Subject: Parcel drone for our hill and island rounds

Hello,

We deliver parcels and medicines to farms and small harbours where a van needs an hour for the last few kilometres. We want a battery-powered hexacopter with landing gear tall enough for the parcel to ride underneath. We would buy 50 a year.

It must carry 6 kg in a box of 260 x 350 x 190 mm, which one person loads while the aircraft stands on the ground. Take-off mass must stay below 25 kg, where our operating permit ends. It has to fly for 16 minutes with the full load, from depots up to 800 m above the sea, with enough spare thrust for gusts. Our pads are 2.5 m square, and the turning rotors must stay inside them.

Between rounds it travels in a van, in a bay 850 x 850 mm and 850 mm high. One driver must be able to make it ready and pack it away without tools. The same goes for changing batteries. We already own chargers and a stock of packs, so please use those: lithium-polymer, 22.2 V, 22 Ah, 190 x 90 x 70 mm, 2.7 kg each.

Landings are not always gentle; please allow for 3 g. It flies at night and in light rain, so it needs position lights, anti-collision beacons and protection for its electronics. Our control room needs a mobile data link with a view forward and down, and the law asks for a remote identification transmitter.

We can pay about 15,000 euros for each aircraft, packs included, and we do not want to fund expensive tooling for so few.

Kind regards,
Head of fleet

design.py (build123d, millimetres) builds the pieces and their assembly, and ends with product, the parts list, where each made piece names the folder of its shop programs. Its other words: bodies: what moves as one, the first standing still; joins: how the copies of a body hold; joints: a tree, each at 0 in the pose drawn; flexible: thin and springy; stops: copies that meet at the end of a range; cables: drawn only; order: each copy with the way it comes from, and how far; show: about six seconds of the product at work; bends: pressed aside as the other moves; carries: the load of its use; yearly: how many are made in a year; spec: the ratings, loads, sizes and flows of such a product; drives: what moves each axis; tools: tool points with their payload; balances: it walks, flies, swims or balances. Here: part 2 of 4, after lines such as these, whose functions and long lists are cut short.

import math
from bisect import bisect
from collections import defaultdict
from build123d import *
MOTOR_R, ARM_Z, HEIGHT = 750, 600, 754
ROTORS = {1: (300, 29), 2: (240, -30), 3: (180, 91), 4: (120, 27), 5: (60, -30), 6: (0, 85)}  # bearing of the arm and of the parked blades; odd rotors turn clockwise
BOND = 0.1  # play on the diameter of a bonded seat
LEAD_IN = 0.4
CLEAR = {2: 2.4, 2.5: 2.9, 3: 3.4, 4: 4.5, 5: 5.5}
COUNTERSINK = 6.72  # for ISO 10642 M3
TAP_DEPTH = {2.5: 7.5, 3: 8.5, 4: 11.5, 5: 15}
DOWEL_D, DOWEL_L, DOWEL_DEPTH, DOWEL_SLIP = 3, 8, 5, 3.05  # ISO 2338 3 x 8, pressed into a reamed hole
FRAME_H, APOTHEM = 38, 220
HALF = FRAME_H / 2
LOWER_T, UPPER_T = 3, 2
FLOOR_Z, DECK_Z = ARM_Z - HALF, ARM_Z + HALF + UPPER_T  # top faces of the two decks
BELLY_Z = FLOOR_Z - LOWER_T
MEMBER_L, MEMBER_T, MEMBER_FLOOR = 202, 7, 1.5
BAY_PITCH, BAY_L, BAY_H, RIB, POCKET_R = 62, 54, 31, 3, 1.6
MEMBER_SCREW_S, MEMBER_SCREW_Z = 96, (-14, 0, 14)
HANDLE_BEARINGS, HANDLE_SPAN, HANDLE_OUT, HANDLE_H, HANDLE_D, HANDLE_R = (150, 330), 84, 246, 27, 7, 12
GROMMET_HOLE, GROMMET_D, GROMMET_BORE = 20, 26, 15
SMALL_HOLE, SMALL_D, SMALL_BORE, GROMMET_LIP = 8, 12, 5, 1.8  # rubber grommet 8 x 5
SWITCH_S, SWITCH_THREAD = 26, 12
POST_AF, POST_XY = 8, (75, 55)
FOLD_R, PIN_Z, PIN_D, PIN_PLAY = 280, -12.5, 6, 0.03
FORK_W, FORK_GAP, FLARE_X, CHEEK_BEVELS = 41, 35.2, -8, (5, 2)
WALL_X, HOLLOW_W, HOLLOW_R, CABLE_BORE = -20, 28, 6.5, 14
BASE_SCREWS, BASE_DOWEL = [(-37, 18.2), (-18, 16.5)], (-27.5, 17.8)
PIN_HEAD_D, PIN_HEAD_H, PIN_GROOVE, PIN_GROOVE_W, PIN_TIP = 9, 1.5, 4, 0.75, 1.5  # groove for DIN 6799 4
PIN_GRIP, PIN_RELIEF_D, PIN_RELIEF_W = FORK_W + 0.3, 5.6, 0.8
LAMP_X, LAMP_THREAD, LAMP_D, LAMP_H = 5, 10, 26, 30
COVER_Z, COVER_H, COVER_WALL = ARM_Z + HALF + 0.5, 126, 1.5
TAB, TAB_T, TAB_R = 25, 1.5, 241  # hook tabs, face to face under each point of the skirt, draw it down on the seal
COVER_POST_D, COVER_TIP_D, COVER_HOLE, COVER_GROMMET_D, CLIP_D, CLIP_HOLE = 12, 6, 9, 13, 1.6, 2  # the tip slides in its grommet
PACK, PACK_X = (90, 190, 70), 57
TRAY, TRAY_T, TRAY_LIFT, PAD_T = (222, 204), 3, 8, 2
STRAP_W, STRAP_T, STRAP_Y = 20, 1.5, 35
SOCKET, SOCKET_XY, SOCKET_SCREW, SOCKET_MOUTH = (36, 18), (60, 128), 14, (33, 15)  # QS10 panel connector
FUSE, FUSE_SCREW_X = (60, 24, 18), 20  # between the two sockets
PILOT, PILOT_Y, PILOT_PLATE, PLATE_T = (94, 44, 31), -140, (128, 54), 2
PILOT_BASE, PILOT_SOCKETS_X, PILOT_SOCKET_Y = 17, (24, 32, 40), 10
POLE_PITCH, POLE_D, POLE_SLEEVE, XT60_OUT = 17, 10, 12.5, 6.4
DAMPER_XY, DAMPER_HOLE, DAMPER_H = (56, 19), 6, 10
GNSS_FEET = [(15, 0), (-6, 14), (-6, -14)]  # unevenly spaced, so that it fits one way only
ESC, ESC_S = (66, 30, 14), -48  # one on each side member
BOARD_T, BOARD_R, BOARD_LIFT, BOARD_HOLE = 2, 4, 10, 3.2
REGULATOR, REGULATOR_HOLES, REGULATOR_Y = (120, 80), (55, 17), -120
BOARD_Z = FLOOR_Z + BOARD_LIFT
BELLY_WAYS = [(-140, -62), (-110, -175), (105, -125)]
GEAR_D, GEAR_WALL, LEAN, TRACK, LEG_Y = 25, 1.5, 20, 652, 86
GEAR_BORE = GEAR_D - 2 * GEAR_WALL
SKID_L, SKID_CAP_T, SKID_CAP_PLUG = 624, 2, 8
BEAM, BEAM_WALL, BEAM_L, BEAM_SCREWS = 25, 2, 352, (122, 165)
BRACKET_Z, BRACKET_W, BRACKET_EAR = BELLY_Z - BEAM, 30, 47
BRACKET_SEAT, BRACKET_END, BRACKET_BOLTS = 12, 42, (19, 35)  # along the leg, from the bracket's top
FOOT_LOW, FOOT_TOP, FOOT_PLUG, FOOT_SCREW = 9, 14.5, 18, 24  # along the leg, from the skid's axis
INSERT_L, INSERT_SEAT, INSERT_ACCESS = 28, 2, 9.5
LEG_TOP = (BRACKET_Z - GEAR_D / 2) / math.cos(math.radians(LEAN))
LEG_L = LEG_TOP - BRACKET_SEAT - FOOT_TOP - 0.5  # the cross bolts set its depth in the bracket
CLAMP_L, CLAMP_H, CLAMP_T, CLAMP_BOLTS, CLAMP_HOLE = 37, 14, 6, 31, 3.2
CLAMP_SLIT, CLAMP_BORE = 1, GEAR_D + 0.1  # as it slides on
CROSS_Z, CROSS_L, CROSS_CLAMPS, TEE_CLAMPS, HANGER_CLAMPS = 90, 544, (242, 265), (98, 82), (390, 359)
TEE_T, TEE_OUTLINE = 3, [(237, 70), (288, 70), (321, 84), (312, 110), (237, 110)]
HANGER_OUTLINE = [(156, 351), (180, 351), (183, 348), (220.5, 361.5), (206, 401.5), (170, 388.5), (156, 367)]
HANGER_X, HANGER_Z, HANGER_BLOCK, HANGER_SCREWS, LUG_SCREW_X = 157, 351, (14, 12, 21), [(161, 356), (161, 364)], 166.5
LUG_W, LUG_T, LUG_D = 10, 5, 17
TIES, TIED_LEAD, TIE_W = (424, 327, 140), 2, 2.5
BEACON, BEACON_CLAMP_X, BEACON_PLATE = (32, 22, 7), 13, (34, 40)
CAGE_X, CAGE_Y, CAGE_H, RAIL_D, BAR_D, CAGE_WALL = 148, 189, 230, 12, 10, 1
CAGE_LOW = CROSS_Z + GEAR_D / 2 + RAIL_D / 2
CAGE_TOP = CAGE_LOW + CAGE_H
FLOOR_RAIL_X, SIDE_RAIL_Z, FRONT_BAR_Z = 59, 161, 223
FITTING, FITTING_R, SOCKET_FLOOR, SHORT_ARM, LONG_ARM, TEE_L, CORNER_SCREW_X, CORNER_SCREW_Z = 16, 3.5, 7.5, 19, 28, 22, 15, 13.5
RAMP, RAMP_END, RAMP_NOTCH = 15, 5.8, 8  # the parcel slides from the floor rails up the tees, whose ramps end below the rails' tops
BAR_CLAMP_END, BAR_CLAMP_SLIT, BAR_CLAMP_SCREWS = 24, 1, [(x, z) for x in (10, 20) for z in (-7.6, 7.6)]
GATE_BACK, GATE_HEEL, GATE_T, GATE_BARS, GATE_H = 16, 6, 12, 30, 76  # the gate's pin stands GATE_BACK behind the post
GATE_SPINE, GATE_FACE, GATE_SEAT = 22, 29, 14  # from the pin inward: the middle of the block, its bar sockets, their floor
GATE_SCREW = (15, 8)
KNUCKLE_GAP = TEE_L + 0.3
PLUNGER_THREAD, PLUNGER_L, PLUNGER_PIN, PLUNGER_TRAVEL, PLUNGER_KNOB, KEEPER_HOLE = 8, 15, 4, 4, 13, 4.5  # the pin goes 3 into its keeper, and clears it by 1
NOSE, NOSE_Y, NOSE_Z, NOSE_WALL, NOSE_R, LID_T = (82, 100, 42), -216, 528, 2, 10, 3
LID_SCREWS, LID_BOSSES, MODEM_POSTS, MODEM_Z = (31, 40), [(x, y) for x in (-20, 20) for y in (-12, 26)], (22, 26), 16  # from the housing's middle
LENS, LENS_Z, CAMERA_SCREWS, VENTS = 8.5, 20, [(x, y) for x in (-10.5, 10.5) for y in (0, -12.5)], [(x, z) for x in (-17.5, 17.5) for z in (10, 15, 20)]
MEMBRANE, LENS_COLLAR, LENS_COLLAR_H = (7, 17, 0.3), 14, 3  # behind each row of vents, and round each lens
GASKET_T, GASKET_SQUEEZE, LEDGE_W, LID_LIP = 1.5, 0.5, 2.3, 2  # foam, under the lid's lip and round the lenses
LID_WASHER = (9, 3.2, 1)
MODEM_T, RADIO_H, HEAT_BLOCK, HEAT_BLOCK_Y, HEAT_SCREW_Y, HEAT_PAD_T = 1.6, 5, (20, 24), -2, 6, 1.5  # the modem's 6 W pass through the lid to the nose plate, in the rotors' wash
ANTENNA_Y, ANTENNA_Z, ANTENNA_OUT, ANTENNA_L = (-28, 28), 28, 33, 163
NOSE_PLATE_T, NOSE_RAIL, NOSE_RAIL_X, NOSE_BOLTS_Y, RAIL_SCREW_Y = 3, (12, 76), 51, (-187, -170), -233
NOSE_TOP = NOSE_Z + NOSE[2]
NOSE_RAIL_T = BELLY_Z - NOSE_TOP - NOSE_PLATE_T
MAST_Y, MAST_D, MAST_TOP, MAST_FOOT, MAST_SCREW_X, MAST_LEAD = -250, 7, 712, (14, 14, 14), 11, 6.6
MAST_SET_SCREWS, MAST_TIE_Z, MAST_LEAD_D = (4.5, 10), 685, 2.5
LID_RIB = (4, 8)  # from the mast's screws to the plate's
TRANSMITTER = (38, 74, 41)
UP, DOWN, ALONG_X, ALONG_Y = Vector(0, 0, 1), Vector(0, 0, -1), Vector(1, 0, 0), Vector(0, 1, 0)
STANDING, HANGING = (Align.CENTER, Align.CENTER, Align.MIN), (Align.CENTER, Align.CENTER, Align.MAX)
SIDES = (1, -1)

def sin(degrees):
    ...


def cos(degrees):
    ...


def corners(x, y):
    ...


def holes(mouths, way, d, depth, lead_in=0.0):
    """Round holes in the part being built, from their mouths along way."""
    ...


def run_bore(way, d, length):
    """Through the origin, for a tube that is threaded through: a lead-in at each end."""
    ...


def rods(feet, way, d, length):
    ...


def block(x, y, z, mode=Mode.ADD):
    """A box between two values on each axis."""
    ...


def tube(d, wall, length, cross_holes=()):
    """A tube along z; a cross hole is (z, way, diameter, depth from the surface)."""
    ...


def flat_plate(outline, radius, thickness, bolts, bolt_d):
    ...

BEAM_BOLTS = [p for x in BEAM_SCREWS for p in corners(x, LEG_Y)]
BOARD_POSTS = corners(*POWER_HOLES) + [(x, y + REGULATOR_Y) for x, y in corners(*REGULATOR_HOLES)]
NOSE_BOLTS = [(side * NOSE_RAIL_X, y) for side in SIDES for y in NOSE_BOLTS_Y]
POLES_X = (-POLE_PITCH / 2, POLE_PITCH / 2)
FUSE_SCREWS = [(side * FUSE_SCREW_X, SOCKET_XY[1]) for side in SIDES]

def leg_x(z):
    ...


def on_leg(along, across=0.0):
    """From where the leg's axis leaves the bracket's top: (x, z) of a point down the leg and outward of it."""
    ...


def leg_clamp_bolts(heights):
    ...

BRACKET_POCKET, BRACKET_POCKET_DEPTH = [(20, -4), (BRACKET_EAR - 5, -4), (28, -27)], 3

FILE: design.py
def make_leg_bracket():
    half = BRACKET_W / 2
    with BuildPart() as bracket:
        with BuildSketch(Plane.XZ):
            Polygon((-half / cos(LEAN), 0), on_leg(BRACKET_END, -half), on_leg(BRACKET_END, half), (BRACKET_EAR, -3), (BRACKET_EAR, 0), align=None)
        extrude(amount=half, both=True)
        for face in SIDES:
            with BuildSketch(Plane.XZ.offset(face * (half - BRACKET_POCKET_DEPTH))) as pocket:
                Polygon(*BRACKET_POCKET[::-1], align=None)
                fillet(pocket.vertices(), 2.1)
            extrude(amount=face * BRACKET_POCKET_DEPTH, mode=Mode.SUBTRACT)
        x, z = on_leg(BRACKET_END)
        holes([(x, 0, z)], Vector(-sin(LEAN), 0, cos(LEAN)), GEAR_D + BOND, BRACKET_END - BRACKET_SEAT, LEAD_IN)
        holes([(x, half, z) for x, z in map(on_leg, BRACKET_BOLTS)], -ALONG_Y, CLAMP_HOLE, BRACKET_W)
        holes([(x - leg_x(BRACKET_Z), 0, 0) for x in BEAM_SCREWS], DOWN, 4, 10)
    return bracket.part


LEG_HOLES = [(LEG_TOP - s - FOOT_TOP, ALONG_Y, CLAMP_HOLE, GEAR_D) for s in BRACKET_BOLTS] + [(FOOT_SCREW - FOOT_TOP, ALONG_Y, CLEAR[2.5], GEAR_D / 2)]
SKID_HOLES = [(SKID_L / 2 + side * LEG_Y, way, d, GEAR_D / 2) for side in SIDES for way, d in ((ALONG_X, INSERT_ACCESS), (-ALONG_X, CLEAR[5]))]


def make_leg_tube():
    return tube(GEAR_D, GEAR_WALL, LEG_L, LEG_HOLES)


def make_cross_tube():
    return tube(GEAR_D, GEAR_WALL, CROSS_L)


def make_skid_tube():
    return tube(GEAR_D, GEAR_WALL, SKID_L, SKID_HOLES)


def make_leg_foot():
    """A plug in the leg, with a saddle on the skid, whose axis is y."""
    with BuildPart() as foot:
        rods([(0, 0, FOOT_LOW)], UP, GEAR_D, FOOT_TOP - FOOT_LOW)
        rods([(0, 0, FOOT_TOP)], UP, GEAR_BORE - BOND, FOOT_PLUG)
        chamfer(foot.edges().group_by(Axis.Z)[-1], LEAD_IN)
        holes([(0, -GEAR_D, 0)], ALONG_Y, GEAR_D, 2 * GEAR_D)
        Hole(5 / 2)
        holes([(0, -GEAR_BORE / 2, FOOT_SCREW)], ALONG_Y, 2.5, 6.8)
    return foot.part


def make_skid_insert():  # keeps the foot's screw from crushing the skid
    with BuildPart() as insert:
        Cylinder((GEAR_BORE - BOND) / 2, INSERT_L)
        chamfer(insert.edges().group_by(Axis.Z)[-1], LEAD_IN)
        holes([(-GEAR_BORE / 2, 0, 0)], ALONG_X, CLEAR[5], GEAR_BORE)
        holes([(-GEAR_BORE / 2, 0, 0)], ALONG_X, INSERT_ACCESS, GEAR_BORE / 2 - INSERT_SEAT)
    return insert.part


def make_skid_cap():
    with BuildPart() as cap:
        Cylinder(GEAR_D / 2, SKID_CAP_T, align=STANDING)
        Cylinder((GEAR_BORE - BOND) / 2, SKID_CAP_PLUG, align=HANGING)
        chamfer(cap.edges().group_by(Axis.Z)[0], LEAD_IN)
        holes([(0, 0, -SKID_CAP_PLUG)], UP, GEAR_BORE - 4, SKID_CAP_PLUG)
    return cap.part


def make_tube_clamp():
    """The tube's axis is z; the bolts run along y, one of them across the slit."""
    with BuildPart() as clamp:
        with BuildSketch():
            RectangleRounded(CLAMP_L, 2 * CLAMP_H, 0.5)
            Rectangle(CLAMP_L, CLAMP_SLIT, align=(Align.MIN, Align.CENTER), mode=Mode.SUBTRACT)
        extrude(amount=CLAMP_T / 2, both=True)
        run_bore(UP, CLAMP_BORE, CLAMP_T)
        holes([(side * CLAMP_BOLTS / 2, CLAMP_H, 0) for side in SIDES], -ALONG_Y, CLAMP_HOLE, 2 * CLAMP_H)
    return clamp.part


def gear_plate(outline, thickness, bolts, height):
    """Drawn in the plane of a port leg, about the leg's axis at that height."""
    about = lambda points: [(x - leg_x(height), z - height) for x, z in points]
    return flat_plate(about(outline), 2, thickness, about(bolts), CLAMP_HOLE)


def make_tee_plate():
    return gear_plate(TEE_OUTLINE, TEE_T, leg_clamp_bolts(TEE_CLAMPS) + [(x, CROSS_Z + side * CLAMP_BOLTS / 2) for x in CROSS_CLAMPS for side in SIDES], CROSS_Z)


def make_hanger_plate():
    return gear_plate(HANGER_OUTLINE, PLATE_T, leg_clamp_bolts(HANGER_CLAMPS) + HANGER_SCREWS, HANGER_Z)


def make_hanger_block():
    length, width, height = HANGER_BLOCK
    with BuildPart() as part:
        block((0, length), (-width / 2, width / 2), (0, height))
        chamfer(part.edges().filter_by(Axis.Y).group_by(Axis.Z)[-1].sort_by(Axis.X)[0], 4)
        holes([(x - HANGER_X, width / 2, z - HANGER_Z) for x, z in HANGER_SCREWS], -ALONG_Y, 3, width)
        holes([(LUG_SCREW_X - HANGER_X, 0, 0)], UP, 4, TAP_DEPTH[4])
    return part.part


def make_hanger_lug():
    """On the cage's top rail, whose axis is y."""
    top, reach = HANGER_Z - CAGE_TOP, HANGER_X + HANGER_BLOCK[0] - CAGE_X
    with BuildPart() as lug:
        with BuildSketch(Plane.XZ) as side:
            Circle(LUG_D / 2)
            Polygon((-LUG_D / 2, 0), (LUG_D / 2, 0), (LUG_D / 2, top - LUG_T), (reach, top - LUG_T), (reach, top), (-3, top), (-LUG_D / 2, top - 5), align=None)
            fillet(side.vertices().sort_by_distance((LUG_D / 2, top - LUG_T, 0))[0], 3.2)
        extrude(amount=LUG_W / 2, both=True)
        run_bore(ALONG_Y, RAIL_D + BOND, LUG_W)
        holes([(LUG_SCREW_X - CAGE_X, 0, top)], DOWN, CLEAR[4], LUG_T)
    return lug.part


def make_beacon_plate():
    x, y = BEACON_PLATE[0] / 2, BEACON_PLATE[1] / 2
    return flat_plate([(x, y), (-x, y), (-x, -y), (x, -y)], 3, PLATE_T, corners(BEACON_CLAMP_X, CLAMP_BOLTS / 2), CLAMP_HOLE)


# ================================================================ cage
CAGE_POST_L, CAGE_RAIL_L, CAGE_BAR_L, GATE_BAR_L = CAGE_H - 2 * SOCKET_FLOOR, 2 * (CAGE_Y - SOCKET_FLOOR), 2 * (CAGE_X - SOCKET_FLOOR), 2 * (CAGE_X - GATE_SEAT)


def make_cage_post():
    return tube(RAIL_D, CAGE_WALL, CAGE_POST_L)


def make_cage_rail():
    return tube(RAIL_D, CAGE_WALL, CAGE_RAIL_L)


def make_cage_bar():
    return tube(BAR_D, CAGE_WALL, CAGE_BAR_L)


def make_gate_bar():
    return tube(BAR_D, CAGE_WALL, GATE_BAR_L)


def make_cage_corner():
    """One piece for all eight corners: the long arm is x, and y and z are alike."""
    half = FITTING / 2
    with BuildPart() as corner:
        Box(FITTING, FITTING, FITTING)
        for plane, reach, d in ((Plane.YZ, LONG_ARM, BAR_D), (Plane.ZX, SHORT_ARM, RAIL_D), (Plane.XY, SHORT_ARM, RAIL_D)):
            with BuildSketch(plane.offset(half)):
                RectangleRounded(FITTING, FITTING, FITTING_R)
            extrude(amount=reach - half)
            holes([plane.z_dir * reach], -plane.z_dir, d + BOND, reach - SOCKET_FLOOR, LEAD_IN)
        holes([(CORNER_SCREW_X, -half, 0), (0, -half, CORNER_SCREW_Z)], ALONG_Y, 3, half)  # the pair that looks fore or aft takes set screws, the other the glue
        holes([(CORNER_SCREW_X, 0, -half), (0, CORNER_SCREW_Z, -half)], UP, 3, half)
    return corner.part


def tee(run_d, lug=None, ramp=False):
    """The run is z, the branch +y. A lug stands behind the run, for the gate's "pin" or its "plunger"; a ramp lies on +x."""
    half = FITTING / 2
    with BuildPart() as part:
        with BuildSketch() as plan:
            if lug:
                end = -GATE_BACK - GATE_HEEL
                Polygon((-half, SHORT_ARM), (-half, end), (GATE_HEEL, end), (GATE_HEEL, -half + 1), (half, -half + 4), (half, SHORT_ARM), align=None)
                fillet(plan.vertices().sort_by_distance((GATE_HEEL, end, 0))[0], GATE_HEEL + 1 if lug == "pin" else 2)
                fillet(plan.vertices().sort_by_distance((GATE_HEEL, -half + 1, 0))[0], 5.2)
            else:
                Circle(half)
                Rectangle(FITTING, SHORT_ARM, align=(Align.CENTER, Align.MIN))
            if ramp:
                Polygon((RAMP_END, SHORT_ARM), (half, SHORT_ARM - (half - RAMP_END) * cos(RAMP) / sin(RAMP)), (half, SHORT_ARM), align=None, mode=Mode.SUBTRACT)
        extrude(amount=TEE_L / 2, both=True)
        run_bore(UP, run_d + BOND, TEE_L)
        if ramp:  # leaves no feather edge over the rail
            holes([(half, SHORT_ARM, 0)], -ALONG_X, RAMP_NOTCH, half)
        holes([(0, SHORT_ARM, 0)], -ALONG_Y, RAIL_D + BOND, SHORT_ARM - SOCKET_FLOOR, LEAD_IN)
        if lug == "pin":
            holes([(0, -GATE_BACK, TEE_L / 2)], DOWN, PIN_D, TEE_L)
        if lug == "plunger":
            holes([(GATE_HEEL, -GATE_BACK, 0)], -ALONG_X, KEEPER_HOLE, GATE_HEEL + half, LEAD_IN)
    return part.part


def make_bar_tee():
    return tee(BAR_D, ramp=True)


def make_post_tee():
    return tee(RAIL_D)


def make_hinge_tee():
    return tee(RAIL_D, "pin")


def make_catch_tee():
    return tee(RAIL_D, "plunger")


def make_bar_clamp():
    """Slit, and drawn shut on the post (z) and on the front bar (x), whose height suits the parcel."""
    half = FITTING / 2
    with BuildPart() as clamp:
        with BuildSketch():
            with Locations((-half, 0)):
                RectangleRounded(half + BAR_CLAMP_END, FITTING, 2, align=(Align.MIN, Align.CENTER))
            Circle(RAIL_D / 2, mode=Mode.SUBTRACT)
        extrude(amount=TEE_L / 2, both=True)
        holes([(BAR_CLAMP_END, 0, 0)], -ALONG_X, BAR_D, BAR_CLAMP_END - SOCKET_FLOOR)
        block((0, BAR_CLAMP_END), (-BAR_CLAMP_SLIT / 2, BAR_CLAMP_SLIT / 2), (-TEE_L, TEE_L), Mode.SUBTRACT)
        holes([(x, -half, z) for x, z in BAR_CLAMP_SCREWS], ALONG_Y, CLEAR[2.5], half)
        holes([(x, 0, z) for x, z in BAR_CLAMP_SCREWS], ALONG_Y, 2.5, half)
    return clamp.part


def gate_block(hinged):
    """x runs inward from the pin or the keeper, z is up; the bars' sockets open to +x."""
    top, neck, gap = GATE_H / 2, FORK_W / 2, KNUCKLE_GAP / 2
    back = [(GATE_HEEL, gap), (-GATE_HEEL, gap), (-GATE_HEEL, neck)] if hinged else [(GATE_SPINE - PLUNGER_L, neck)]
    half = [*back, (GATE_SEAT - 3, neck), (GATE_SEAT - 3, top), (GATE_FACE, top), (GATE_FACE, neck + 1), (GATE_SPINE, neck - 5)]
    with BuildPart() as part:
        with BuildSketch(Plane.XZ) as side:
            Polygon(*[(x, -z) for x, z in half], *half[::-1], align=None)
            fillet([v for v in side.vertices() if (round(v.X, 1), round(abs(v.Y), 1)) in ((GATE_SEAT - 3, neck), (GATE_SPINE, neck - 5))], 3.2)
        extrude(amount=GATE_T / 2 + 1, both=True)
        holes([(GATE_FACE, 0, side * GATE_BARS) for side in SIDES], -ALONG_X, BAR_D + BOND, GATE_FACE - GATE_SEAT, LEAD_IN)
        for side in SIDES:
            holes([(GATE_SPINE, 0, side * top)], -side * UP, 3, top - GATE_BARS)
        inward = -ALONG_Y if hinged else ALONG_Y
        holes([Vector(GATE_SCREW[0], 0, side * GATE_SCREW[1]) - inward * (GATE_T / 2 + 1) for side in SIDES], inward, 2.5, TAP_DEPTH[2.5])
        if hinged:
            holes([(0, 0, neck)], DOWN, PIN_D, FORK_W)
        else:
            holes([(GATE_SPINE, 0, 0)], -ALONG_X, PLUNGER_THREAD, GATE_SPINE)  # M8 x 1
    return part.part


def make_gate_hinge_block():
    return gate_block(True)


def make_gate_latch_block():
    return gate_block(False)


# ================================================================ nose
LID_FRONT, LID_REAR = [[(side * LID_SCREWS[0], end * LID_SCREWS[1]) for side in SIDES] for end in (-1, 1)]
LEDGE_Z, REAR_SEAT = NOSE[2] - LID_T - LID_LIP - GASKET_T + GASKET_SQUEEZE, NOSE[2] - 2 * LID_T - LID_RIB[1]
HEAT_PAD_Z = MODEM_Z + MODEM_T + RADIO_H
HEAT_BLOCK_H = NOSE[2] - HEAT_PAD_Z - 0.8 * HEAT_PAD_T
HEAT_SCREWS = [(0, HEAT_BLOCK_Y + side * HEAT_SCREW_Y) for side in SIDES]


def nose_ring(outer, inner):
    """A band between two distances from the housing's inner face."""
    with BuildSketch() as band:
        for inset, mode in ((NOSE_WALL + outer, Mode.ADD), (NOSE_WALL + inner, Mode.SUBTRACT)):
            RectangleRounded(NOSE[0] - 2 * inset, NOSE[1] - 2 * inset, NOSE_R - inset, mode=mode)
    return band.sketch


def make_nose_housing():
    width, length, height = NOSE
    rim = height - LID_T
    with BuildPart() as housing:
        with BuildSketch():
            RectangleRounded(width, length, NOSE_R)
        extrude(amount=rim)
        fillet(housing.edges().group_by(Axis.Z)[0], 3)
        with BuildSketch(Plane.XY.offset(NOSE_WALL)):
            RectangleRounded(width - 2 * NOSE_WALL, length - 2 * NOSE_WALL, NOSE_R - NOSE_WALL)
        extrude(amount=rim, mode=Mode.SUBTRACT)
        extrude(Pos(0, 0, LEDGE_Z) * nose_ring(0, LEDGE_W), amount=NOSE_WALL, dir=DOWN)
        rods([(x, y, NOSE_WALL) for x, y in LID_FRONT], UP, 7, rim - NOSE_WALL)
        holes([(x, y, rim) for x, y in LID_FRONT], DOWN, 2.3, 10)
        rods([(x, y, NOSE_WALL) for x, y in LID_REAR], UP, 10, REAR_SEAT + LID_T - NOSE_WALL)  # the rear screws come from below, where a driver reaches them
        holes([(x, y, 0) for x, y in LID_REAR], UP, 7, REAR_SEAT)
        holes([(x, y, REAR_SEAT) for x, y in LID_REAR], UP, CLEAR[3], LID_T)
        rods([(x, y, NOSE_WALL) for x, y in corners(*MODEM_POSTS)], UP, 7, MODEM_Z - NOSE_WALL)
        holes([(x, y, MODEM_Z) for x, y in corners(*MODEM_POSTS)], DOWN, 2.3, 10)
        for half, mode in ((LENS_COLLAR / 2, Mode.ADD), (LENS / 2 + 0.3, Mode.SUBTRACT)):
            block((-half, half), (-length / 2, -length / 2 + NOSE_WALL + LENS_COLLAR_H), (LENS_Z - half, LENS_Z + half), mode)
            block((-half, half), (-half, half), (0, NOSE_WALL + LENS_COLLAR_H), mode)
        holes([(x, -length / 2, LENS_Z + z) for x, z in CAMERA_SCREWS], ALONG_Y, CLEAR[2], NOSE_WALL)
        holes([(x, y, 0) for x, y in CAMERA_SCREWS], UP, CLEAR[2], NOSE_WALL)
        holes([(x, -length / 2, z) for x, z in VENTS], ALONG_Y, 2.5, NOSE_WALL)
        holes([(width / 2, y, ANTENNA_Z) for y in ANTENNA_Y], -ALONG_X, 6.4, NOSE_WALL)  # SMA bulkheads
        holes([(0, length / 2, ANTENNA_Z)], -ALONG_Y, SMALL_HOLE, NOSE_WALL)
    return housing.part


MAST_SCREWS = [(side * MAST_SCREW_X, MAST_Y - NOSE_Y) for side in SIDES]


def make_nose_lid():
    width, length, _ = NOSE
    with BuildPart() as lid:
        with BuildSketch():
            RectangleRounded(width, length, NOSE_R)
        extrude(amount=LID_T)
        fillet(lid.edges().group_by(Axis.Z)[-1], 1.5)
        extrude(nose_ring(0.3, 1.8), amount=LID_LIP, dir=DOWN)  # the lip that locates it and presses the gasket
        rib_w, rib_h = LID_RIB
        with BuildSketch():
            for foot in MAST_SCREWS:
                run = Vector(min(LID_BOSSES, key=lambda p: math.dist(p, foot))) - Vector(foot)
                with Locations(Vector(foot) + run / 2):
                    Rectangle(run.length, rib_w, rotation=math.degrees(math.atan2(run.Y, run.X)))
            with Locations(*LID_BOSSES, *MAST_SCREWS, *LID_REAR):
                Circle(3.5)
        extrude(amount=-rib_h)
        holes([(x, y, LID_T) for x, y in LID_BOSSES + MAST_SCREWS], DOWN, 2.3, LID_T + rib_h)
        holes([(x, y, -rib_h) for x, y in LID_REAR], UP, 2.3, rib_h)
        holes([(x, y, LID_T) for x, y in LID_FRONT], DOWN, CLEAR[3], LID_T)
        holes([(x, y, LID_T) for x, y in LID_FRONT], DOWN, LID_WASHER[0] + 0.5, LID_WASHER[2])
        with BuildSketch():
            with Locations((0, HEAT_BLOCK_Y)):
                RectangleRounded(HEAT_BLOCK[0] + 0.8, HEAT_BLOCK[1] + 0.8, 2.4)
        extrude(amount=LID_T, mode=Mode.SUBTRACT)
    return lid.part


def make_lid_gasket():
    with BuildPart() as gasket:
        extrude(nose_ring(0.1, LEDGE_W), amount=GASKET_T, dir=UP)
    return gasket.part


def make_lens_gasket():
    with BuildPart() as gasket:
        with BuildSketch():
            Rectangle(LENS_COLLAR, LENS_COLLAR)
            Rectangle(LENS, LENS, mode=Mode.SUBTRACT)
        extrude(amount=GASKET_T)
    return gasket.part


def make_heat_block():
    with BuildPart() as part:
        with BuildSketch():
            RectangleRounded(*HEAT_BLOCK, 2)
        extrude(amount=HEAT_BLOCK_H)
        holes([(x, y - HEAT_BLOCK_Y, HEAT_BLOCK_H) for x, y in HEAT_SCREWS], DOWN, 3, TAP_DEPTH[3])
    return part.part


def make_nose_plate():
    """About the housing's middle; it is the modem's heat sink, and its starboard ear carries the remote ID transmitter."""
    edge, back = NOSE_RAIL_X + NOSE_RAIL[0] / 2, NOSE_BOLTS_Y[1] - NOSE_Y + 6
    return flat_plate([(edge, -22), (edge, back), (-edge - 20, back), (-edge - 20, -22)], 3, NOSE_PLATE_T, LID_BOSSES + HEAT_SCREWS + [(x, y - NOSE_Y) for x, y in NOSE_BOLTS], CLEAR[3])


def make_nose_rail():
    """About the middle between its two bolts."""
    pitch = NOSE_BOLTS_Y[1] - NOSE_BOLTS_Y[0]
    back = pitch / 2 + 6
    outline = [(NOSE_RAIL[0] / 2, back), (-NOSE_RAIL[0] / 2, back), (-NOSE_RAIL[0] / 2, back - NOSE_RAIL[1]), (NOSE_RAIL[0] / 2, back - NOSE_RAIL[1])]
    with BuildPart() as rail:
        add(flat_plate(outline, 2, NOSE_RAIL_T, [(0, side * pitch / 2) for side in SIDES], CLEAR[3]))
        holes([(NOSE_RAIL[0] / 2, RAIL_SCREW_Y - sum(NOSE_BOLTS_Y) / 2, NOSE_RAIL_T / 2)], -ALONG_X, 2.5, TAP_DEPTH[2.5])
    return rail.part


def make_mast_foot():
    width, depth, height = MAST_FOOT
    with BuildPart() as foot:
        with BuildSketch():
            RectangleRounded(2 * MAST_SCREW_X + 8, depth, 2)
        extrude(amount=3)
        Box(width, depth, height, align=STANDING)
        holes([(0, 0, height)], DOWN, MAST_D + BOND, height - 2, LEAD_IN)
        holes([(side * MAST_SCREW_X, 0, 3) for side in SIDES], DOWN, CLEAR[3], 3)
        holes([(0, -depth / 2, z) for z in MAST_SET_SCREWS], ALONG_Y, 3, depth / 2)
    return foot.part


MAST_L = MAST_TOP - NOSE_TOP - 2


def make_mast():
    return tube(MAST_D, CAGE_WALL, MAST_L)


def make_mast_head():
    with BuildPart() as head:
        with BuildSketch():
            RectangleRounded(*BEACON[:2], 4)
        extrude(amount=3)
        Cylinder(MAST_D / 2 + 1.3, 12, align=HANGING)
        holes([(0, 0, 0)], DOWN, MAST_D + 2 * BOND, 12)
        holes([(0, MAST_LEAD, 0)], UP, 3.2, 3)
    return head.part

# ================================================================ bought units
def case(size, radius):
    with BuildPart() as unit:
        with BuildSketch():
            RectangleRounded(size[0], size[1], radius)
        extrude(amount=size[2])
        fillet(unit.edges().group_by(Axis.Z)[-1], radius / 2)
    return unit.part


def make_pack():
    with BuildPart() as pack:
        Box(*PACK, align=STANDING)
        fillet(pack.edges().filter_by(Axis.Y), 4)
    return pack.part


def make_strap():  # round the pack and the tray
    low, high = -TRAY_T - PAD_T, PACK[2]
    with BuildPart() as strap:
        with BuildSketch(Plane.XZ) as loop:
            with Locations((0, (low + high) / 2)):
                Rectangle(PACK[0] + 2 * STRAP_T, high - low + 2 * STRAP_T)
                fillet(loop.vertices().group_by(Axis.Y)[-1], 4 + STRAP_T)
        extrude(amount=STRAP_W / 2, both=True)
        with BuildSketch(Plane.XZ) as loop:
            with Locations((0, (low + high) / 2)):
                Rectangle(PACK[0], high - low)
                fillet(loop.vertices().group_by(Axis.Y)[-1], 4)
        extrude(amount=STRAP_W / 2, both=True, mode=Mode.SUBTRACT)
        block((-15, 15), (-STRAP_W / 2 - 3, STRAP_W / 2 + 3), (high + STRAP_T, high + STRAP_T + 3))  # buckle
    return strap.part


def make_power_socket():
    x, y = SOCKET_MOUTH[0] / 2, SOCKET_MOUTH[1] / 2
    with BuildPart() as socket:
        with BuildSketch():
            SlotOverall(2 * SOCKET_SCREW + 10, SOCKET[1], rotation=90)
        extrude(amount=-5)
        with BuildSketch(Plane.XY.offset(-8)):
            RectangleRounded(*SOCKET, 2.5)
        extrude(amount=20)
        block((-x, x), (-y, y), (2, 12), Mode.SUBTRACT)
        holes([(0, side * SOCKET_SCREW, 0) for side in SIDES], DOWN, 3, 5)
        holes([(pole, 0, 2) for pole in POLES_X], DOWN, POLE_D, 10)
    return socket.part


def make_socket_contact():
    with BuildPart() as pin:
        rods([(0, 0, -8)], UP, POLE_D, 18)
        chamfer(pin.edges().group_by(Axis.Z)[-1], 0.6)
    return pin.part


def make_pack_plug():
    with BuildPart() as plug:
        with BuildSketch():
            RectangleRounded(*SOCKET, 2.5)
        extrude(amount=16)
        Box(SOCKET_MOUTH[0], SOCKET_MOUTH[1] + 0.03, 9.5, align=HANGING)
        holes([(x, 0, -9.5) for x in POLES_X], UP, POLE_SLEEVE, 25.5)
    return plug.part


def make_plug_contact():
    with BuildPart() as sleeve:
        rods([(0, 0, -8.5)], UP, POLE_SLEEVE, 24.5)
        holes([(0, 0, -8.5)], UP, POLE_D, 8)
    return sleeve.part


def make_fuse_holder():  # its leads are bolted to the fuse under the lid
    with BuildPart() as holder:
        add(case(FUSE, 3))
        holes([(side * FUSE_SCREW_X, 0, 0) for side in SIDES], UP, 3, 6)
    return holder.part


def make_cover_tab():
    with BuildPart() as tab:
        Box(TAB, TAB, TAB_T, align=STANDING)
        fillet(tab.edges().filter_by(Axis.Z), 2)
    return tab.part


def make_speed_controller():  # its heat plate lies on z = 0
    with BuildPart() as unit:
        add(case(ESC, 3))
        with Locations((0, 0, ESC[2])):
            with GridLocations(0, 4, 1, 5):
                Box(ESC[0] - 14, 2, 3, mode=Mode.SUBTRACT)
    return unit.part


def make_autopilot():
    with BuildPart() as unit:
        add(case((*PILOT[:2], PILOT_BASE), 4))
        add(case((38, 38, PILOT[2]), 3))
        with Locations(*[(*p, PILOT_BASE) for x in PILOT_SOCKETS_X for p in corners(x, PILOT_SOCKET_Y)]):  # keyed sockets
            Box(4.5, 14, 8, mode=Mode.SUBTRACT)
    return unit.part


def make_damper():
    neck, lip = DAMPER_HOLE / 2, DAMPER_HOLE / 2 + 0.8
    with BuildPart() as damper:
        with BuildSketch(Plane.XZ):
            with BuildLine():
                low = Polyline((neck + 1.5, 0), (neck, 0), (neck, -UPPER_T), (lip, -UPPER_T), (neck, -UPPER_T - 2), (1.5, -UPPER_T - 2), (1.5, DAMPER_H + PLATE_T + 2),
                               (neck, DAMPER_H + PLATE_T + 2), (lip, DAMPER_H + PLATE_T), (neck, DAMPER_H + PLATE_T), (neck, DAMPER_H), (neck + 1.5, DAMPER_H))
                ThreePointArc((neck + 1.5, DAMPER_H), (neck + 3.5, DAMPER_H / 2), (neck + 1.5, 0))
            make_face()
        revolve(axis=Axis.Z)
    return damper.part


def make_satellite_antenna():
    with BuildPart() as unit:
        Cylinder(25, 16, align=STANDING)
        fillet(unit.edges().group_by(Axis.Z)[-1], 8)
        holes([(x, y, 0) for x, y in GNSS_FEET], UP, 4, 9)
    return unit.part


def make_receiver():
    return case((26, 46, 14), 3)


def make_transmitter():
    """Remote ID unit: z = 0 is its top, which two screws hold."""
    width, length, height = TRANSMITTER
    with BuildPart() as unit:
        Box(width, length, height, align=HANGING)
        fillet(unit.edges().filter_by(Axis.Z), 2)
        for side in SIDES:  # the wells of its lid's screws
            block((side * 10, side * 17), (-length / 2, -length / 2 + 4), (-22, -8), Mode.SUBTRACT)
        rods([(-width / 2, -length / 2 + 12, -24)], -ALONG_X, 14, 5)  # gland
        holes([(x, y, 0) for x, y in TRANSMITTER_SCREWS], DOWN, 3, 6)
    return unit.part


TRANSMITTER_XY = (-NOSE[0] / 2 - 1 - TRANSMITTER[0] / 2, -202)
TRANSMITTER_SCREWS = [(-NOSE_RAIL_X - TRANSMITTER_XY[0], y - TRANSMITTER_XY[1]) for y in NOSE_BOLTS_Y]


def make_camera():
    """Its lens looks along -z, through a wall whose inner face is z = 0."""
    with BuildPart() as camera:
        block((-12.5, 12.5), (-14.5, 9.5), (4, 5))
        block((-LENS / 2, LENS / 2), (-LENS / 2, LENS / 2), (-NOSE_WALL, 4))
        holes([(0, 0, -NOSE_WALL)], UP, 5, 0.5)
        rods([(x, y, 0) for x, y in CAMERA_SCREWS], UP, 3.8, 4)
        holes([(x, y, 0) for x, y in CAMERA_SCREWS], UP, 2, 5)
    return camera.part


def make_modem():
    with BuildPart() as modem:
        with BuildSketch():
            RectangleRounded(2 * MODEM_POSTS[0] + 8, 2 * MODEM_POSTS[1] + 8, 3)
            with Locations(*corners(*MODEM_POSTS)):
                Circle(1.55, mode=Mode.SUBTRACT)
        extrude(amount=MODEM_T)
        block((-15, 15), (-18, 14), (MODEM_T, MODEM_T + RADIO_H))  # shielded radio
        block((-8, 8), (20, 28), (MODEM_T, MODEM_T + 6))  # keyed socket
    return modem.part


def make_antenna():
    """Its bulkhead thread points to -x, its paddle hangs down."""
    with BuildPart() as antenna:
        rods([(0, 0, 0)], -ALONG_X, 6, 7)
        rods([(0, 0, 0)], ALONG_X, 9, 4)
        rods([(4, 0, 0)], ALONG_X, 13, ANTENNA_OUT - 6)
        with BuildSketch(Plane.XY.offset(7.5)):
            with Locations((ANTENNA_OUT, 0)):
                RectangleRounded(13, 16, 5)
        extrude(amount=-ANTENNA_L - 7.5)
        fillet(antenna.edges().group_by(Axis.Z)[0] + antenna.edges().group_by(Axis.Z)[-1], 3)
    return antenna.part


def make_lamp():
    with BuildPart() as lamp:
        Cylinder(LAMP_D / 2, LAMP_H, align=STANDING)
        fillet(lamp.edges().group_by(Axis.Z)[-1], LAMP_D / 2 - 1)
        Cylinder(LAMP_THREAD / 2, 6, align=HANGING)
    return lamp.part


def make_beacon():
    return case(BEACON, 4)


def make_beacon_lens():
    return case((BEACON[0] - 8, BEACON[1] - 8, 2), 3)


def make_safety_switch():
    with BuildPart() as switch:
        Cylinder(SWITCH_THREAD / 2, 18, align=HANGING)
        Cylinder(SWITCH_THREAD / 2 + 1.5, 2, align=STANDING)
        Cylinder(4, 4, align=STANDING)
    return switch.part


def grommet(d, bore, hole, wall, lip=GROMMET_LIP, pierced=0.0):
    """In a wall under z = 0. A blind one has a skin, which is pierced for its lead."""
    with BuildPart() as ring:
        with BuildSketch(Plane.XZ) as section:
            with Locations((bore / 2, -wall - GROMMET_LIP)):
                Rectangle((d - bore) / 2, wall + GROMMET_LIP + lip, align=Align.MIN)
            fillet(section.vertices(), min(1.2, (d - bore) / 8))
            with Locations((hole / 2, 0)):
                Rectangle(d, wall, align=(Align.MIN, Align.MAX), mode=Mode.SUBTRACT)
            if pierced:
                with Locations((pierced / 2, 0)):
                    Rectangle((bore - pierced) / 2, 0.8, align=Align.MIN)
        revolve(axis=Axis.Z)
    return ring.part


def make_grommet():
    return grommet(GROMMET_D, GROMMET_BORE, GROMMET_HOLE, MEMBER_FLOOR, 5, pierced=2.5)


def make_deck_grommet():
    return grommet(SMALL_D, SMALL_BORE, SMALL_HOLE, LOWER_T)


def make_cover_grommet():
    return grommet(COVER_GROMMET_D, COVER_TIP_D, COVER_HOLE, COVER_WALL)


def make_nose_grommet():
    with BuildPart() as ring:
        add(grommet(SMALL_D, SMALL_BORE + 1, SMALL_HOLE, NOSE_WALL))
        Cylinder(SMALL_HOLE / 2 - 0.5, NOSE_WALL, align=HANGING)
        holes([(side * 1.5, 0, 0) for side in SIDES], DOWN, 2, NOSE_WALL)
    return ring.part


def slab(size):
    with BuildPart() as part:
        Box(*size, align=STANDING)
    return part.part


def washer(d, bore, thickness):
    return tube(d, (d - bore) / 2, thickness)


def liner(hole, length):  # keeps a lead off the metal
    return tube(hole - BOND, 0.8, length)


def cable_tie(d, lead_d, out):
    """Round a tube, and a lead whose middle lies out from the tube's axis."""
    with BuildPart() as tie:
        with BuildSketch():
            for grow, mode in ((1, Mode.ADD), (0, Mode.SUBTRACT)):
                Circle(d / 2 + grow, mode=mode)
                SlotCenterPoint((0, d / 2), (0, out), lead_d + 0.2 + 2 * grow, mode=mode)
        extrude(amount=TIE_W)
        block((-d / 2 - 4.5, -d / 2 - 0.5), (-2, 2), (-1, TIE_W + 1))
    return tie.part


def make_cable_tie():
    return cable_tie(GEAR_D, TIED_LEAD, (GEAR_D + TIED_LEAD) / 2 + 0.2)


def make_mast_tie():
    return cable_tie(MAST_D, MAST_LEAD_D, MAST_LEAD)


def make_plunger_body():
    with BuildPart() as body:
        Cylinder(PLUNGER_THREAD / 2, PLUNGER_L, align=HANGING)
        with BuildSketch():
            RegularPolygon(5, 6, major_radius=False)
        extrude(amount=5)
        Hole(PLUNGER_PIN / 2 + 0.03)
    return body.part


def make_plunger():
    with BuildPart() as plunger:
        rods([(0, 0, -PLUNGER_L - PLUNGER_TRAVEL)], UP, PLUNGER_PIN, PLUNGER_L + PLUNGER_TRAVEL + 5)
        chamfer(plunger.edges().group_by(Axis.Z)[0], 0.3)
        rods([(0, 0, 5)], UP, PLUNGER_KNOB - 3, 16)
        rods([(0, 0, 21)], UP, PLUNGER_KNOB, 3)
    return plunger.part


# ================================================================ standard fasteners
CAP_HEAD, BUTTON_HEAD, KEY = {2: 3.8, 2.5: 4.5, 3: 5.5, 4: 7, 5: 8.5}, {2.5: (4.7, 1.4), 3: (5.7, 1.65), 4: (7.6, 2.2)}, {2: 1.5, 2.5: 2, 3: 2.5, 4: 3, 5: 4}
LOCK_NUT = {3: (5.5, 2.4, 4), 5: (8, 4.7, 6.2)}


def key_socket(top, across, depth):
    with BuildSketch(Plane.XY.offset(top)) as key:
        RegularPolygon(across / 2, 6, major_radius=False)
    extrude(key.sketch, amount=-depth, mode=Mode.SUBTRACT)


def cap_screw(d, length):
    with BuildPart() as screw:
        Cylinder(d / 2, length, align=HANGING)
        Cylinder(CAP_HEAD[d] / 2, d, align=STANDING)
        key_socket(d, KEY[d], 0.55 * d)
    return screw.part


def button_screw(d, length):
    head, height = BUTTON_HEAD[d]
    with BuildPart() as screw:
        with BuildSketch(Plane.XZ):
            with BuildLine():
                Polyline((0.4 * d, height), (0, height), (0, -length), (d / 2, -length), (d / 2, 0), (head / 2, 0), (head / 2, 0.15 * height))
                RadiusArc((head / 2, 0.15 * height), (0.4 * d, height), -0.55 * head)
            make_face()
        revolve(axis=Axis.Z)
        key_socket(height, KEY[d] - 0.5, 0.6 * height)
    return screw.part


def make_dowel():
    with BuildPart() as dowel:
        Cylinder(DOWEL_D / 2, DOWEL_L, align=STANDING)
        chamfer(dowel.edges().filter_by(GeomType.CIRCLE), 0.3)
    return dowel.part


def countersunk_screw(length):
    with BuildPart() as screw:
        Cylinder(1.5, length, align=HANGING)
        Cone(1.5, COUNTERSINK / 2, COUNTERSINK / 2 - 1.5, align=HANGING)
        key_socket(0, 2, 1.1)
    return screw.part


def set_screw(d, length):
    with BuildPart() as screw:
        Cylinder(d / 2, length, align=HANGING)
        key_socket(0, d / 2, 0.4 * d)
    return screw.part


def make_tapping_screw():
    with BuildPart() as screw:
        Cylinder(1.45, 7.2, align=HANGING)
        with Locations((0, 0, -7.2)):
            Cone(0.3, 1.45, 2.3, align=HANGING)
        Cylinder(2.75, 2.4, align=STANDING)
        fillet(screw.edges().group_by(Axis.Z)[-1], 1)
        for turn in (0, 90):
            with Locations((0, 0, 2.4)):
                Box(3, 0.6, 2.4, rotation=(0, 0, turn), mode=Mode.SUBTRACT)
    return screw.part


def hexagon(across, height, d, crown=0.0, stud=0.0):
    """A nut or standoff on z = 0, with the collar of a lock nut above it or a stud below it."""
    with BuildPart() as nut:
        with BuildSketch():
            RegularPolygon(across / 2, 6, major_radius=False)
        extrude(amount=height)
        if crown:
            Cylinder(0.47 * across, crown, align=STANDING)
        holes([(0, 0, max(height, crown))], DOWN, d, height - 1.5 if stud else max(height, crown))
        if stud:
            Cylinder(d / 2, stud, align=HANGING)
    return nut.part


def lock_nut(d):
    across, height, crown = LOCK_NUT[d]
    return hexagon(across, height, d, crown)


def make_e_clip():
    with BuildPart() as clip:
        with BuildSketch():
            Circle(4.5)
            Circle(PIN_GROOVE / 2, mode=Mode.SUBTRACT)
            Polygon((0, -1.7), (1.2, -1.7), (5, -2), (5, 2), (1.2, 1.7), (0, 1.7), align=None, mode=Mode.SUBTRACT)
        extrude(amount=PIN_GROOVE_W - 0.05)
    return clip.part


def make_r_clip():
    grip, loop, bend, y = (COVER_TIP_D + CLIP_D) / 2 + 0.05, 2.4 * CLIP_D, 2 * CLIP_D, 3.2 * CLIP_D
    x = math.sqrt((grip + bend) ** 2 - y ** 2)
    back = -x - math.sqrt((bend + loop) ** 2 - (y - loop) ** 2)
    f, g, tip = loop / (loop + bend), grip / (grip + bend), 36 + back - loop - CLIP_D / 2
    with BuildPart() as clip:
        with BuildLine() as wire:
            Line((tip, 0), (back, 0))
            a = TangentArc((back, 0), (back + f * (-x - back), loop + f * (y - loop)), tangent=(-1, 0))
            b = TangentArc(a @ 1, (-g * x, g * y), tangent=a % 1)
            c = TangentArc(b @ 1, (g * x, g * y), tangent=b % 1)
            TangentArc(c @ 1, (x + 0.77 * bend, y - 0.64 * bend), tangent=c % 1)
        with BuildSketch(Plane((tip, 0, 0), z_dir=(-1, 0, 0))):
            Circle(CLIP_D / 2)
        sweep(path=wire.line)
    return clip.part


# ================================================================ where each copy stands, in the order of assembly
PLACES, BODIES, JOINS, JOINTS, STOPS, BENDS, DRIVES = defaultdict(list), defaultdict(list, frame=[]), [], [], [], [], []
WORLD = Location()


def at(origin, z_dir=UP, x_dir=None):
    return Location(Plane(origin=origin, x_dir=x_dir, z_dir=z_dir))


def point(frame, p):
    return [round(v, 3) for v in (frame * Pos(*p)).position]


def heading(frame, way):
    return [round(v, 5) for v in (frame * Pos(*way)).position - frame.position]


def join(kind, piece, *others):
    JOINS.extend([piece, other, kind] for other in others)


class Bench:
    """Steps of assembly. Places and ways are given in the bench's frame, and what is put there belongs to its body."""

    def __init__(self, frame=WORLD, body="frame", steps=None):
        self.frame, self.body, self.steps = frame, body, [] if steps is None else steps

    def within(self, frame, body=None):
        return Bench(self.frame * frame, body or self.body, self.steps)

    def aside(self, frame=WORLD, body=None):
        return Bench(self.frame * frame, body or self.body)

    def copy(self, piece, place, body=None):
        PLACES[piece].append(self.frame * place)
        name = f"{piece}-{len(PLACES[piece])}"
        BODIES[body or self.body].append(name)
        return name

    def step(self, names, way=None, travel=60, **more):
        self.steps.append({"put": names, **({"from": heading(self.frame, way), "travel": travel} if way is not None else {}), **more})
        return names

    def put(self, piece, place, way=None, travel=60, body=None, **more):
        return self.step([self.copy(piece, place, body)], way, travel, **more)[0]

    def drive(self, piece, seats, way, travel=30):
        """Screws, nuts and the like: their seats, and the way in which their heads look."""
        return self.step([self.copy(piece, at(seat, way)) for seat in seats], way, travel)

    def fit(self, name, group, way, travel):
        self.steps.append({"group": name, "steps": group.steps})
        self.step(["@" + name], way, travel)


def hinge(name, on, frame, p, axis, span=None, **more):
    JOINTS.append({"name": name, "type": "hinge", "on": on, "moves": name, "at": point(frame, p), "axis": heading(frame, axis), **({"range": span} if span else {}), **more})


def stop(joint, value, *between):
    STOPS.append({"joint": joint, "at": value, "between": list(between)})


def arm_frame(n):
    return Rot(0, 0, ROTORS[n][0]) * Pos(FOLD_R, 0, ARM_Z)


def member_frame(bearing):
    return at((APOTHEM * cos(bearing), APOTHEM * sin(bearing), ARM_Z), (cos(bearing), sin(bearing), 0), (-sin(bearing), cos(bearing), 0))


MEMBERS = {270: "Nose member", 210: "Side member", 150: "Side member", 90: "Tail member", 30: "Side member", 330: "Side member"}


def build_frame(bench):
    deck = bench.put("Lower deck", Pos(0, 0, BELLY_Z))
    for ring in bench.drive("Deck grommet", [(x, y, FLOOR_Z) for x, y in BELLY_WAYS], UP):
        join("snap", ring, deck)
    for n in ROTORS:
        corner, placed = bench.aside(arm_frame(n)), bench.within(arm_frame(n))
        base = corner.put("Hinge base", WORLD)
        join("press", base, *corner.drive("Dowel", [(BASE_DOWEL[0], side * BASE_DOWEL[1], DOWEL_DEPTH - HALF) for side in SIDES], DOWN))
        join("glue", corner.put("Base liner", at((WALL_X, 0, 0), ALONG_X), -ALONG_X), base)
        placed.fit(f"corner {n}", corner, UP, 60)
        placed.drive("Button screw M3x8", [(x, side * y, BELLY_Z - ARM_Z) for x, y in BASE_SCREWS for side in SIDES], DOWN)
    for bearing, piece in MEMBERS.items():
        side = bench.aside(member_frame(bearing))
        wall = side.put(piece, WORLD)
        if piece == "Nose member":
            join("snap", side.put("Grommet", Pos(0, 0, MEMBER_FLOOR - MEMBER_T), UP), wall)
        if piece == "Tail member":
            join("glue", side.put("Tail lamp", WORLD, UP), wall)  # its thread, with thread locker
            side.put("Safety switch", Pos(SWITCH_S, 0, 0), UP)
        join("glue", side.put("Speed controller", at((ESC_S, 0, -MEMBER_T), DOWN, ALONG_X), DOWN), wall)  # on heat-conducting adhesive tape
        placed = bench.within(member_frame(bearing))
        placed.fit(f"side {bearing}", side, ALONG_Y, 80)
        placed.drive("Black screw M3x12", [(s * MEMBER_SCREW_S, z, 0) for s in SIDES for z in MEMBER_SCREW_Z], UP)
        placed.drive("Button screw M3x8", [(s * BAY_PITCH / 2, BELLY_Z - ARM_Z, -MEMBER_T / 2) for s in SIDES], -ALONG_Y)
    for bearing in HANDLE_BEARINGS:  # each of these is screwed from below while it is held
        side = bench.within(Rot(0, 0, bearing + 90))
        side.put("Handle", Pos(-HANDLE_SPAN / 2, -HANDLE_OUT, FLOOR_Z), UP)
        side.drive("Cap screw M4x12", [(s * HANDLE_SPAN / 2, -HANDLE_OUT, BELLY_Z) for s in SIDES], DOWN)
    for piece, places in (("Deck post", corners(*POST_XY)), ("Board standoff", BOARD_POSTS)):
        for x, y in places:
            bench.put(piece, Pos(x, y, FLOOR_Z), UP)
            bench.drive("Button screw M3x8", [(x, y, BELLY_Z)], DOWN)
    bench.put("Fuse holder", Pos(0, SOCKET_XY[1], FLOOR_Z), UP)
    bench.drive("Button screw M3x8", [(x, y, BELLY_Z) for x, y in FUSE_SCREWS], DOWN)
    bench.put("Power board", Pos(0, 0, BOARD_Z), UP)
    bench.put("Regulator board", Pos(0, REGULATOR_Y, BOARD_Z), UP)
    bench.drive("Button screw M3x6", [(x, y, BOARD_Z + BOARD_T) for x, y in BOARD_POSTS], UP, 40)


def leg_frame(side, y):
    """z runs up the leg from the skid's axis, x across it in the plane of its lean."""
    return Rot(0, 0, 90 - 90 * side) * Pos(TRACK / 2, side * y, GEAR_D / 2) * Rot(0, -LEAN, 0)


def up_the_leg(z):
    return (z - GEAR_D / 2) / cos(LEAN)


def tube_clamp(bench, held, centre, end, slit):
    """Slid on over that end of the tube."""
    join("clamp", bench.put("Tube clamp", at(centre, end, slit), end, 320), held)


def build_legs(bench):
    legs = {}
    for y in (-LEG_Y, LEG_Y):
        beam = bench.aside(Pos(0, y, BELLY_Z - BEAM / 2))
        beam.put("Gear beam", WORLD)
        beam.drive("Beam sleeve", [(side * x, 0, BEAM_WALL - BEAM / 2) for x in BEAM_SCREWS for side in SIDES], UP)
        bench.fit(f"beam {y}", beam, DOWN, 60)
    for side, y in corners(1, LEG_Y):
        turn, own_y = Rot(0, 0, 90 - 90 * side), side * y  # every leg is built as a port leg
        out = Vector(0, math.copysign(1, own_y), 0)
        leg = bench.aside(leg_frame(side, y))
        legs[side, y] = strut = leg.put("Leg tube", Pos(0, 0, FOOT_TOP) * Rot(0, 0, 180 * (own_y > 0)))
        for heights, end in ((TEE_CLAMPS, DOWN), (HANGER_CLAMPS[::-1], UP)):
            for z in heights:
                tube_clamp(leg, strut, (0, 0, up_the_leg(z)), end, -ALONG_X)
        join("glue", leg.put("Leg foot", Rot(0, 0, 180 * (own_y > 0)), DOWN), strut)
        leg.drive("Button screw M2.5x6", [Vector(0, 0, FOOT_SCREW) + out * GEAR_D / 2], out)
        flat = Bench(turn * Pos(0, own_y, 0), steps=leg.steps)
        axis = Vector(-sin(LEAN), 0, cos(LEAN))
        flat.put("Leg bracket", Pos(leg_x(BRACKET_Z), 0, BRACKET_Z), axis)
        bolts = [Vector(0, 0, LEG_TOP - s) for s in BRACKET_BOLTS]
        leg.drive("Black screw M3x35", [p + out * BRACKET_W / 2 for p in bolts], out, 45)
        leg.drive("Lock nut M3", [p - out * BRACKET_W / 2 for p in bolts], -out)
        inner = -out * (CLAMP_H + PLATE_T)
        flat.put("Hanger plate", at((leg_x(HANGER_Z), -out.Y * (CLAMP_H + PLATE_T / 2) + PLATE_T / 2, HANGER_Z), -ALONG_Y, ALONG_X), -out)
        flat.drive("Cap screw M3x35", [Vector(x, 0, z) + out * CLAMP_H for x, z in leg_clamp_bolts(HANGER_CLAMPS)], out, 45)
        flat.drive("Lock nut M3", [Vector(x, 0, z) + inner for x, z in leg_clamp_bolts(HANGER_CLAMPS)], -out)
        flat.put("Hanger block", Pos(Vector(HANGER_X, 0, HANGER_Z) + inner - out * HANGER_BLOCK[1] / 2), -out)
        flat.drive("Black screw M3x12", [Vector(x, 0, z) - out * CLAMP_H for x, z in HANGER_SCREWS], out)
        bench.fit(f"leg {len(legs)}", leg, DOWN, 60)
    bench.drive("Cap screw M4x35", [(x, y, FLOOR_Z) for x, y in BEAM_BOLTS], UP, 60)
    return legs


LUG_Y = LEG_Y - CLAMP_H - PLATE_T - HANGER_BLOCK[1] / 2


def cage_end(cage, end):
    """The front (end -1) or rear frame of the cage; gives its sockets for the long rails by (x, z)."""
    frame, inward, sockets, ends = cage.aside(Pos(0, end * CAGE_Y, 0)), Vector(0, -end, 0), {}, {}
    for side in (-1, 1):
        upright, across = frame.aside(Pos(side * CAGE_X, 0, 0)), Vector(-side, 0, 0)
        post = upright.put("Cage post", Pos(0, 0, CAGE_LOW + SOCKET_FLOOR))
        piece = "Post tee" if end < 0 else "Hinge tee" if side > 0 else "Catch tee"
        sockets[side * CAGE_X, SIDE_RAIL_Z] = upright.put(piece, at((0, 0, SIDE_RAIL_Z), across.cross(inward), across), DOWN, 80)
        join("glue", sockets[side * CAGE_X, SIDE_RAIL_Z], post)
        if end < 0:
            ends[side, FRONT_BAR_Z] = upright.put("Bar clamp", at((0, 0, FRONT_BAR_Z), across.cross(inward), across), UP, 140)
            join("clamp", ends[side, FRONT_BAR_Z], post)
        for z, up in ((CAGE_LOW, UP), (CAGE_TOP, DOWN)):
            third = up if across.cross(inward).dot(up) > 0 else inward
            sockets[side * CAGE_X, z] = ends[side, z] = upright.put("Cage corner", at((0, 0, z), third, across), -up)
            join("glue", ends[side, z], post)
        if side > 0:
            bars = {z: frame.put("Cage bar", at((-CAGE_X + SOCKET_FLOOR, 0, z), ALONG_X), ALONG_X) for s, z in ends if s < 0}
            for x, z, ramp in ((-FLOOR_RAIL_X, CAGE_LOW, UP), (FLOOR_RAIL_X, CAGE_LOW, UP), (0, CAGE_TOP, DOWN)):
                sockets[x, z] = frame.put("Bar tee", at((x, 0, z), ramp.cross(inward), ramp), ALONG_X, 240)
                join("glue", sockets[x, z], bars[z])
        frame.fit(f"post {end} {side}", upright, ALONG_X, 60)
    for (side, z), fitting in ends.items():
        join("clamp" if z == FRONT_BAR_Z else "glue", fitting, bars[z])
    frame.drive("Set screw M3x3", [(side * (CAGE_X - CORNER_SCREW_X), end * (BAR_D / 2 + 3), z) for side in SIDES for z in (CAGE_LOW, CAGE_TOP)], -inward)
    frame.drive("Set screw M3x3", [(side * CAGE_X, end * (RAIL_D / 2 + 3), z) for side in SIDES for z in (CAGE_LOW + CORNER_SCREW_Z, CAGE_TOP - CORNER_SCREW_Z)], -inward)
    if end < 0:
        frame.drive("Black screw M2.5x14", [(side * (CAGE_X - x), -FITTING / 2, FRONT_BAR_Z + z) for side in SIDES for x, z in BAR_CLAMP_SCREWS], -inward)
    return frame, sockets


def build_cage(bench):
    cage = bench.aside()
    (front, front_sockets), (rear, rear_sockets) = cage_end(cage, -1), cage_end(cage, 1)
    cage.fit("cage front", front, -ALONG_Y, 60)
    rails = {}
    for x, z in front_sockets:
        rails[x, z] = cage.put("Cage rail", at((x, -CAGE_Y + SOCKET_FLOOR, z), ALONG_Y), ALONG_Y)
        join("glue", rails[x, z], front_sockets[x, z], rear_sockets[x, z])
    for y in (-LUG_Y, LUG_Y):
        for side in SIDES:
            join("glue", cage.put("Hanger lug", Pos(side * CAGE_X, y, CAGE_TOP) * Rot(0, 0, 90 - 90 * side), ALONG_Y, 280), rails[side * CAGE_X, CAGE_TOP])
    cage.fit("cage rear", rear, ALONG_Y, 60)

    gate = cage.aside(Pos(0, CAGE_Y + GATE_BACK, SIDE_RAIL_Z), "gate")
    latch = gate.put("Gate latch block", Pos(-CAGE_X, 0, 0))
    bars = gate.drive("Gate bar", [(-CAGE_X + GATE_SEAT, 0, side * GATE_BARS) for side in SIDES], ALONG_X, 60)
    knuckle = gate.put("Gate hinge block", Pos(CAGE_X, 0, 0) * Rot(0, 0, 180), ALONG_X)
    for bar in bars:
        join("glue", bar, latch, knuckle)
    for way in (UP, DOWN):
        gate.drive("Set screw M3x3", [way * GATE_H / 2 + ALONG_X * side * (CAGE_X - GATE_SPINE) for side in SIDES], way)
    gate.drive("Black screw M2.5x6", [(x, -GATE_T / 2 - 1, z) for x, z in corners(CAGE_X - GATE_SCREW[0], GATE_SCREW[1])], -ALONG_Y)
    cage.fit("gate", gate, ALONG_Y, 60)
    hung = cage.within(Pos(0, CAGE_Y + GATE_BACK, SIDE_RAIL_Z), "gate")
    hung.put("Hinge pin", Pos(CAGE_X, 0, FORK_W / 2), UP)
    hung.put("E-clip", Pos(CAGE_X, 0, FORK_W / 2 - PIN_GRIP - PIN_GROOVE_W + 0.02) * Rot(0, 0, -90), ALONG_Y, 20)
    seat = at((-CAGE_X + GATE_SPINE, 0, 0), ALONG_X)
    body, pin = hung.step([hung.copy("Plunger body", seat), hung.copy("Plunger", seat, "plunger")], ALONG_X)
    keeper, lug = rear_sockets[-CAGE_X, SIDE_RAIL_Z], rear_sockets[CAGE_X, SIDE_RAIL_Z]
    hinge("gate", "frame", hung.frame, (CAGE_X, 0, 0), DOWN, [0, 90], after={"plunger": PLUNGER_TRAVEL}, holds_by=[pin, keeper])
    stop("gate", 90, knuckle, lug)
    JOINTS.append({"name": "plunger", "type": "slide", "on": "gate", "moves": "plunger", "at": point(hung.frame * seat, (0, 0, 0)), "axis": [1, 0, 0], "range": [0, PLUNGER_TRAVEL], "holds_by": [body, pin]})
    bench.fit("cage", cage, DOWN, 400)
    bench.drive("Cap screw M4x12", [(x, y, HANGER_Z - LUG_T) for x, y in corners(LUG_SCREW_X, LUG_Y)], DOWN)
    return [rails[side * FLOOR_RAIL_X, CAGE_LOW] for side in SIDES]


def beacon(bench, seat, carrier):
    way = Vector(heading(seat, UP))
    lamp, lens = bench.step([bench.copy("Beacon", seat), bench.copy("Beacon lens", seat * Pos(0, 0, BEACON[2]))], way, 30)
    join("glue", lamp, lens)  # potted, as sold
    join("glue", lamp, carrier)  # on adhesive tape
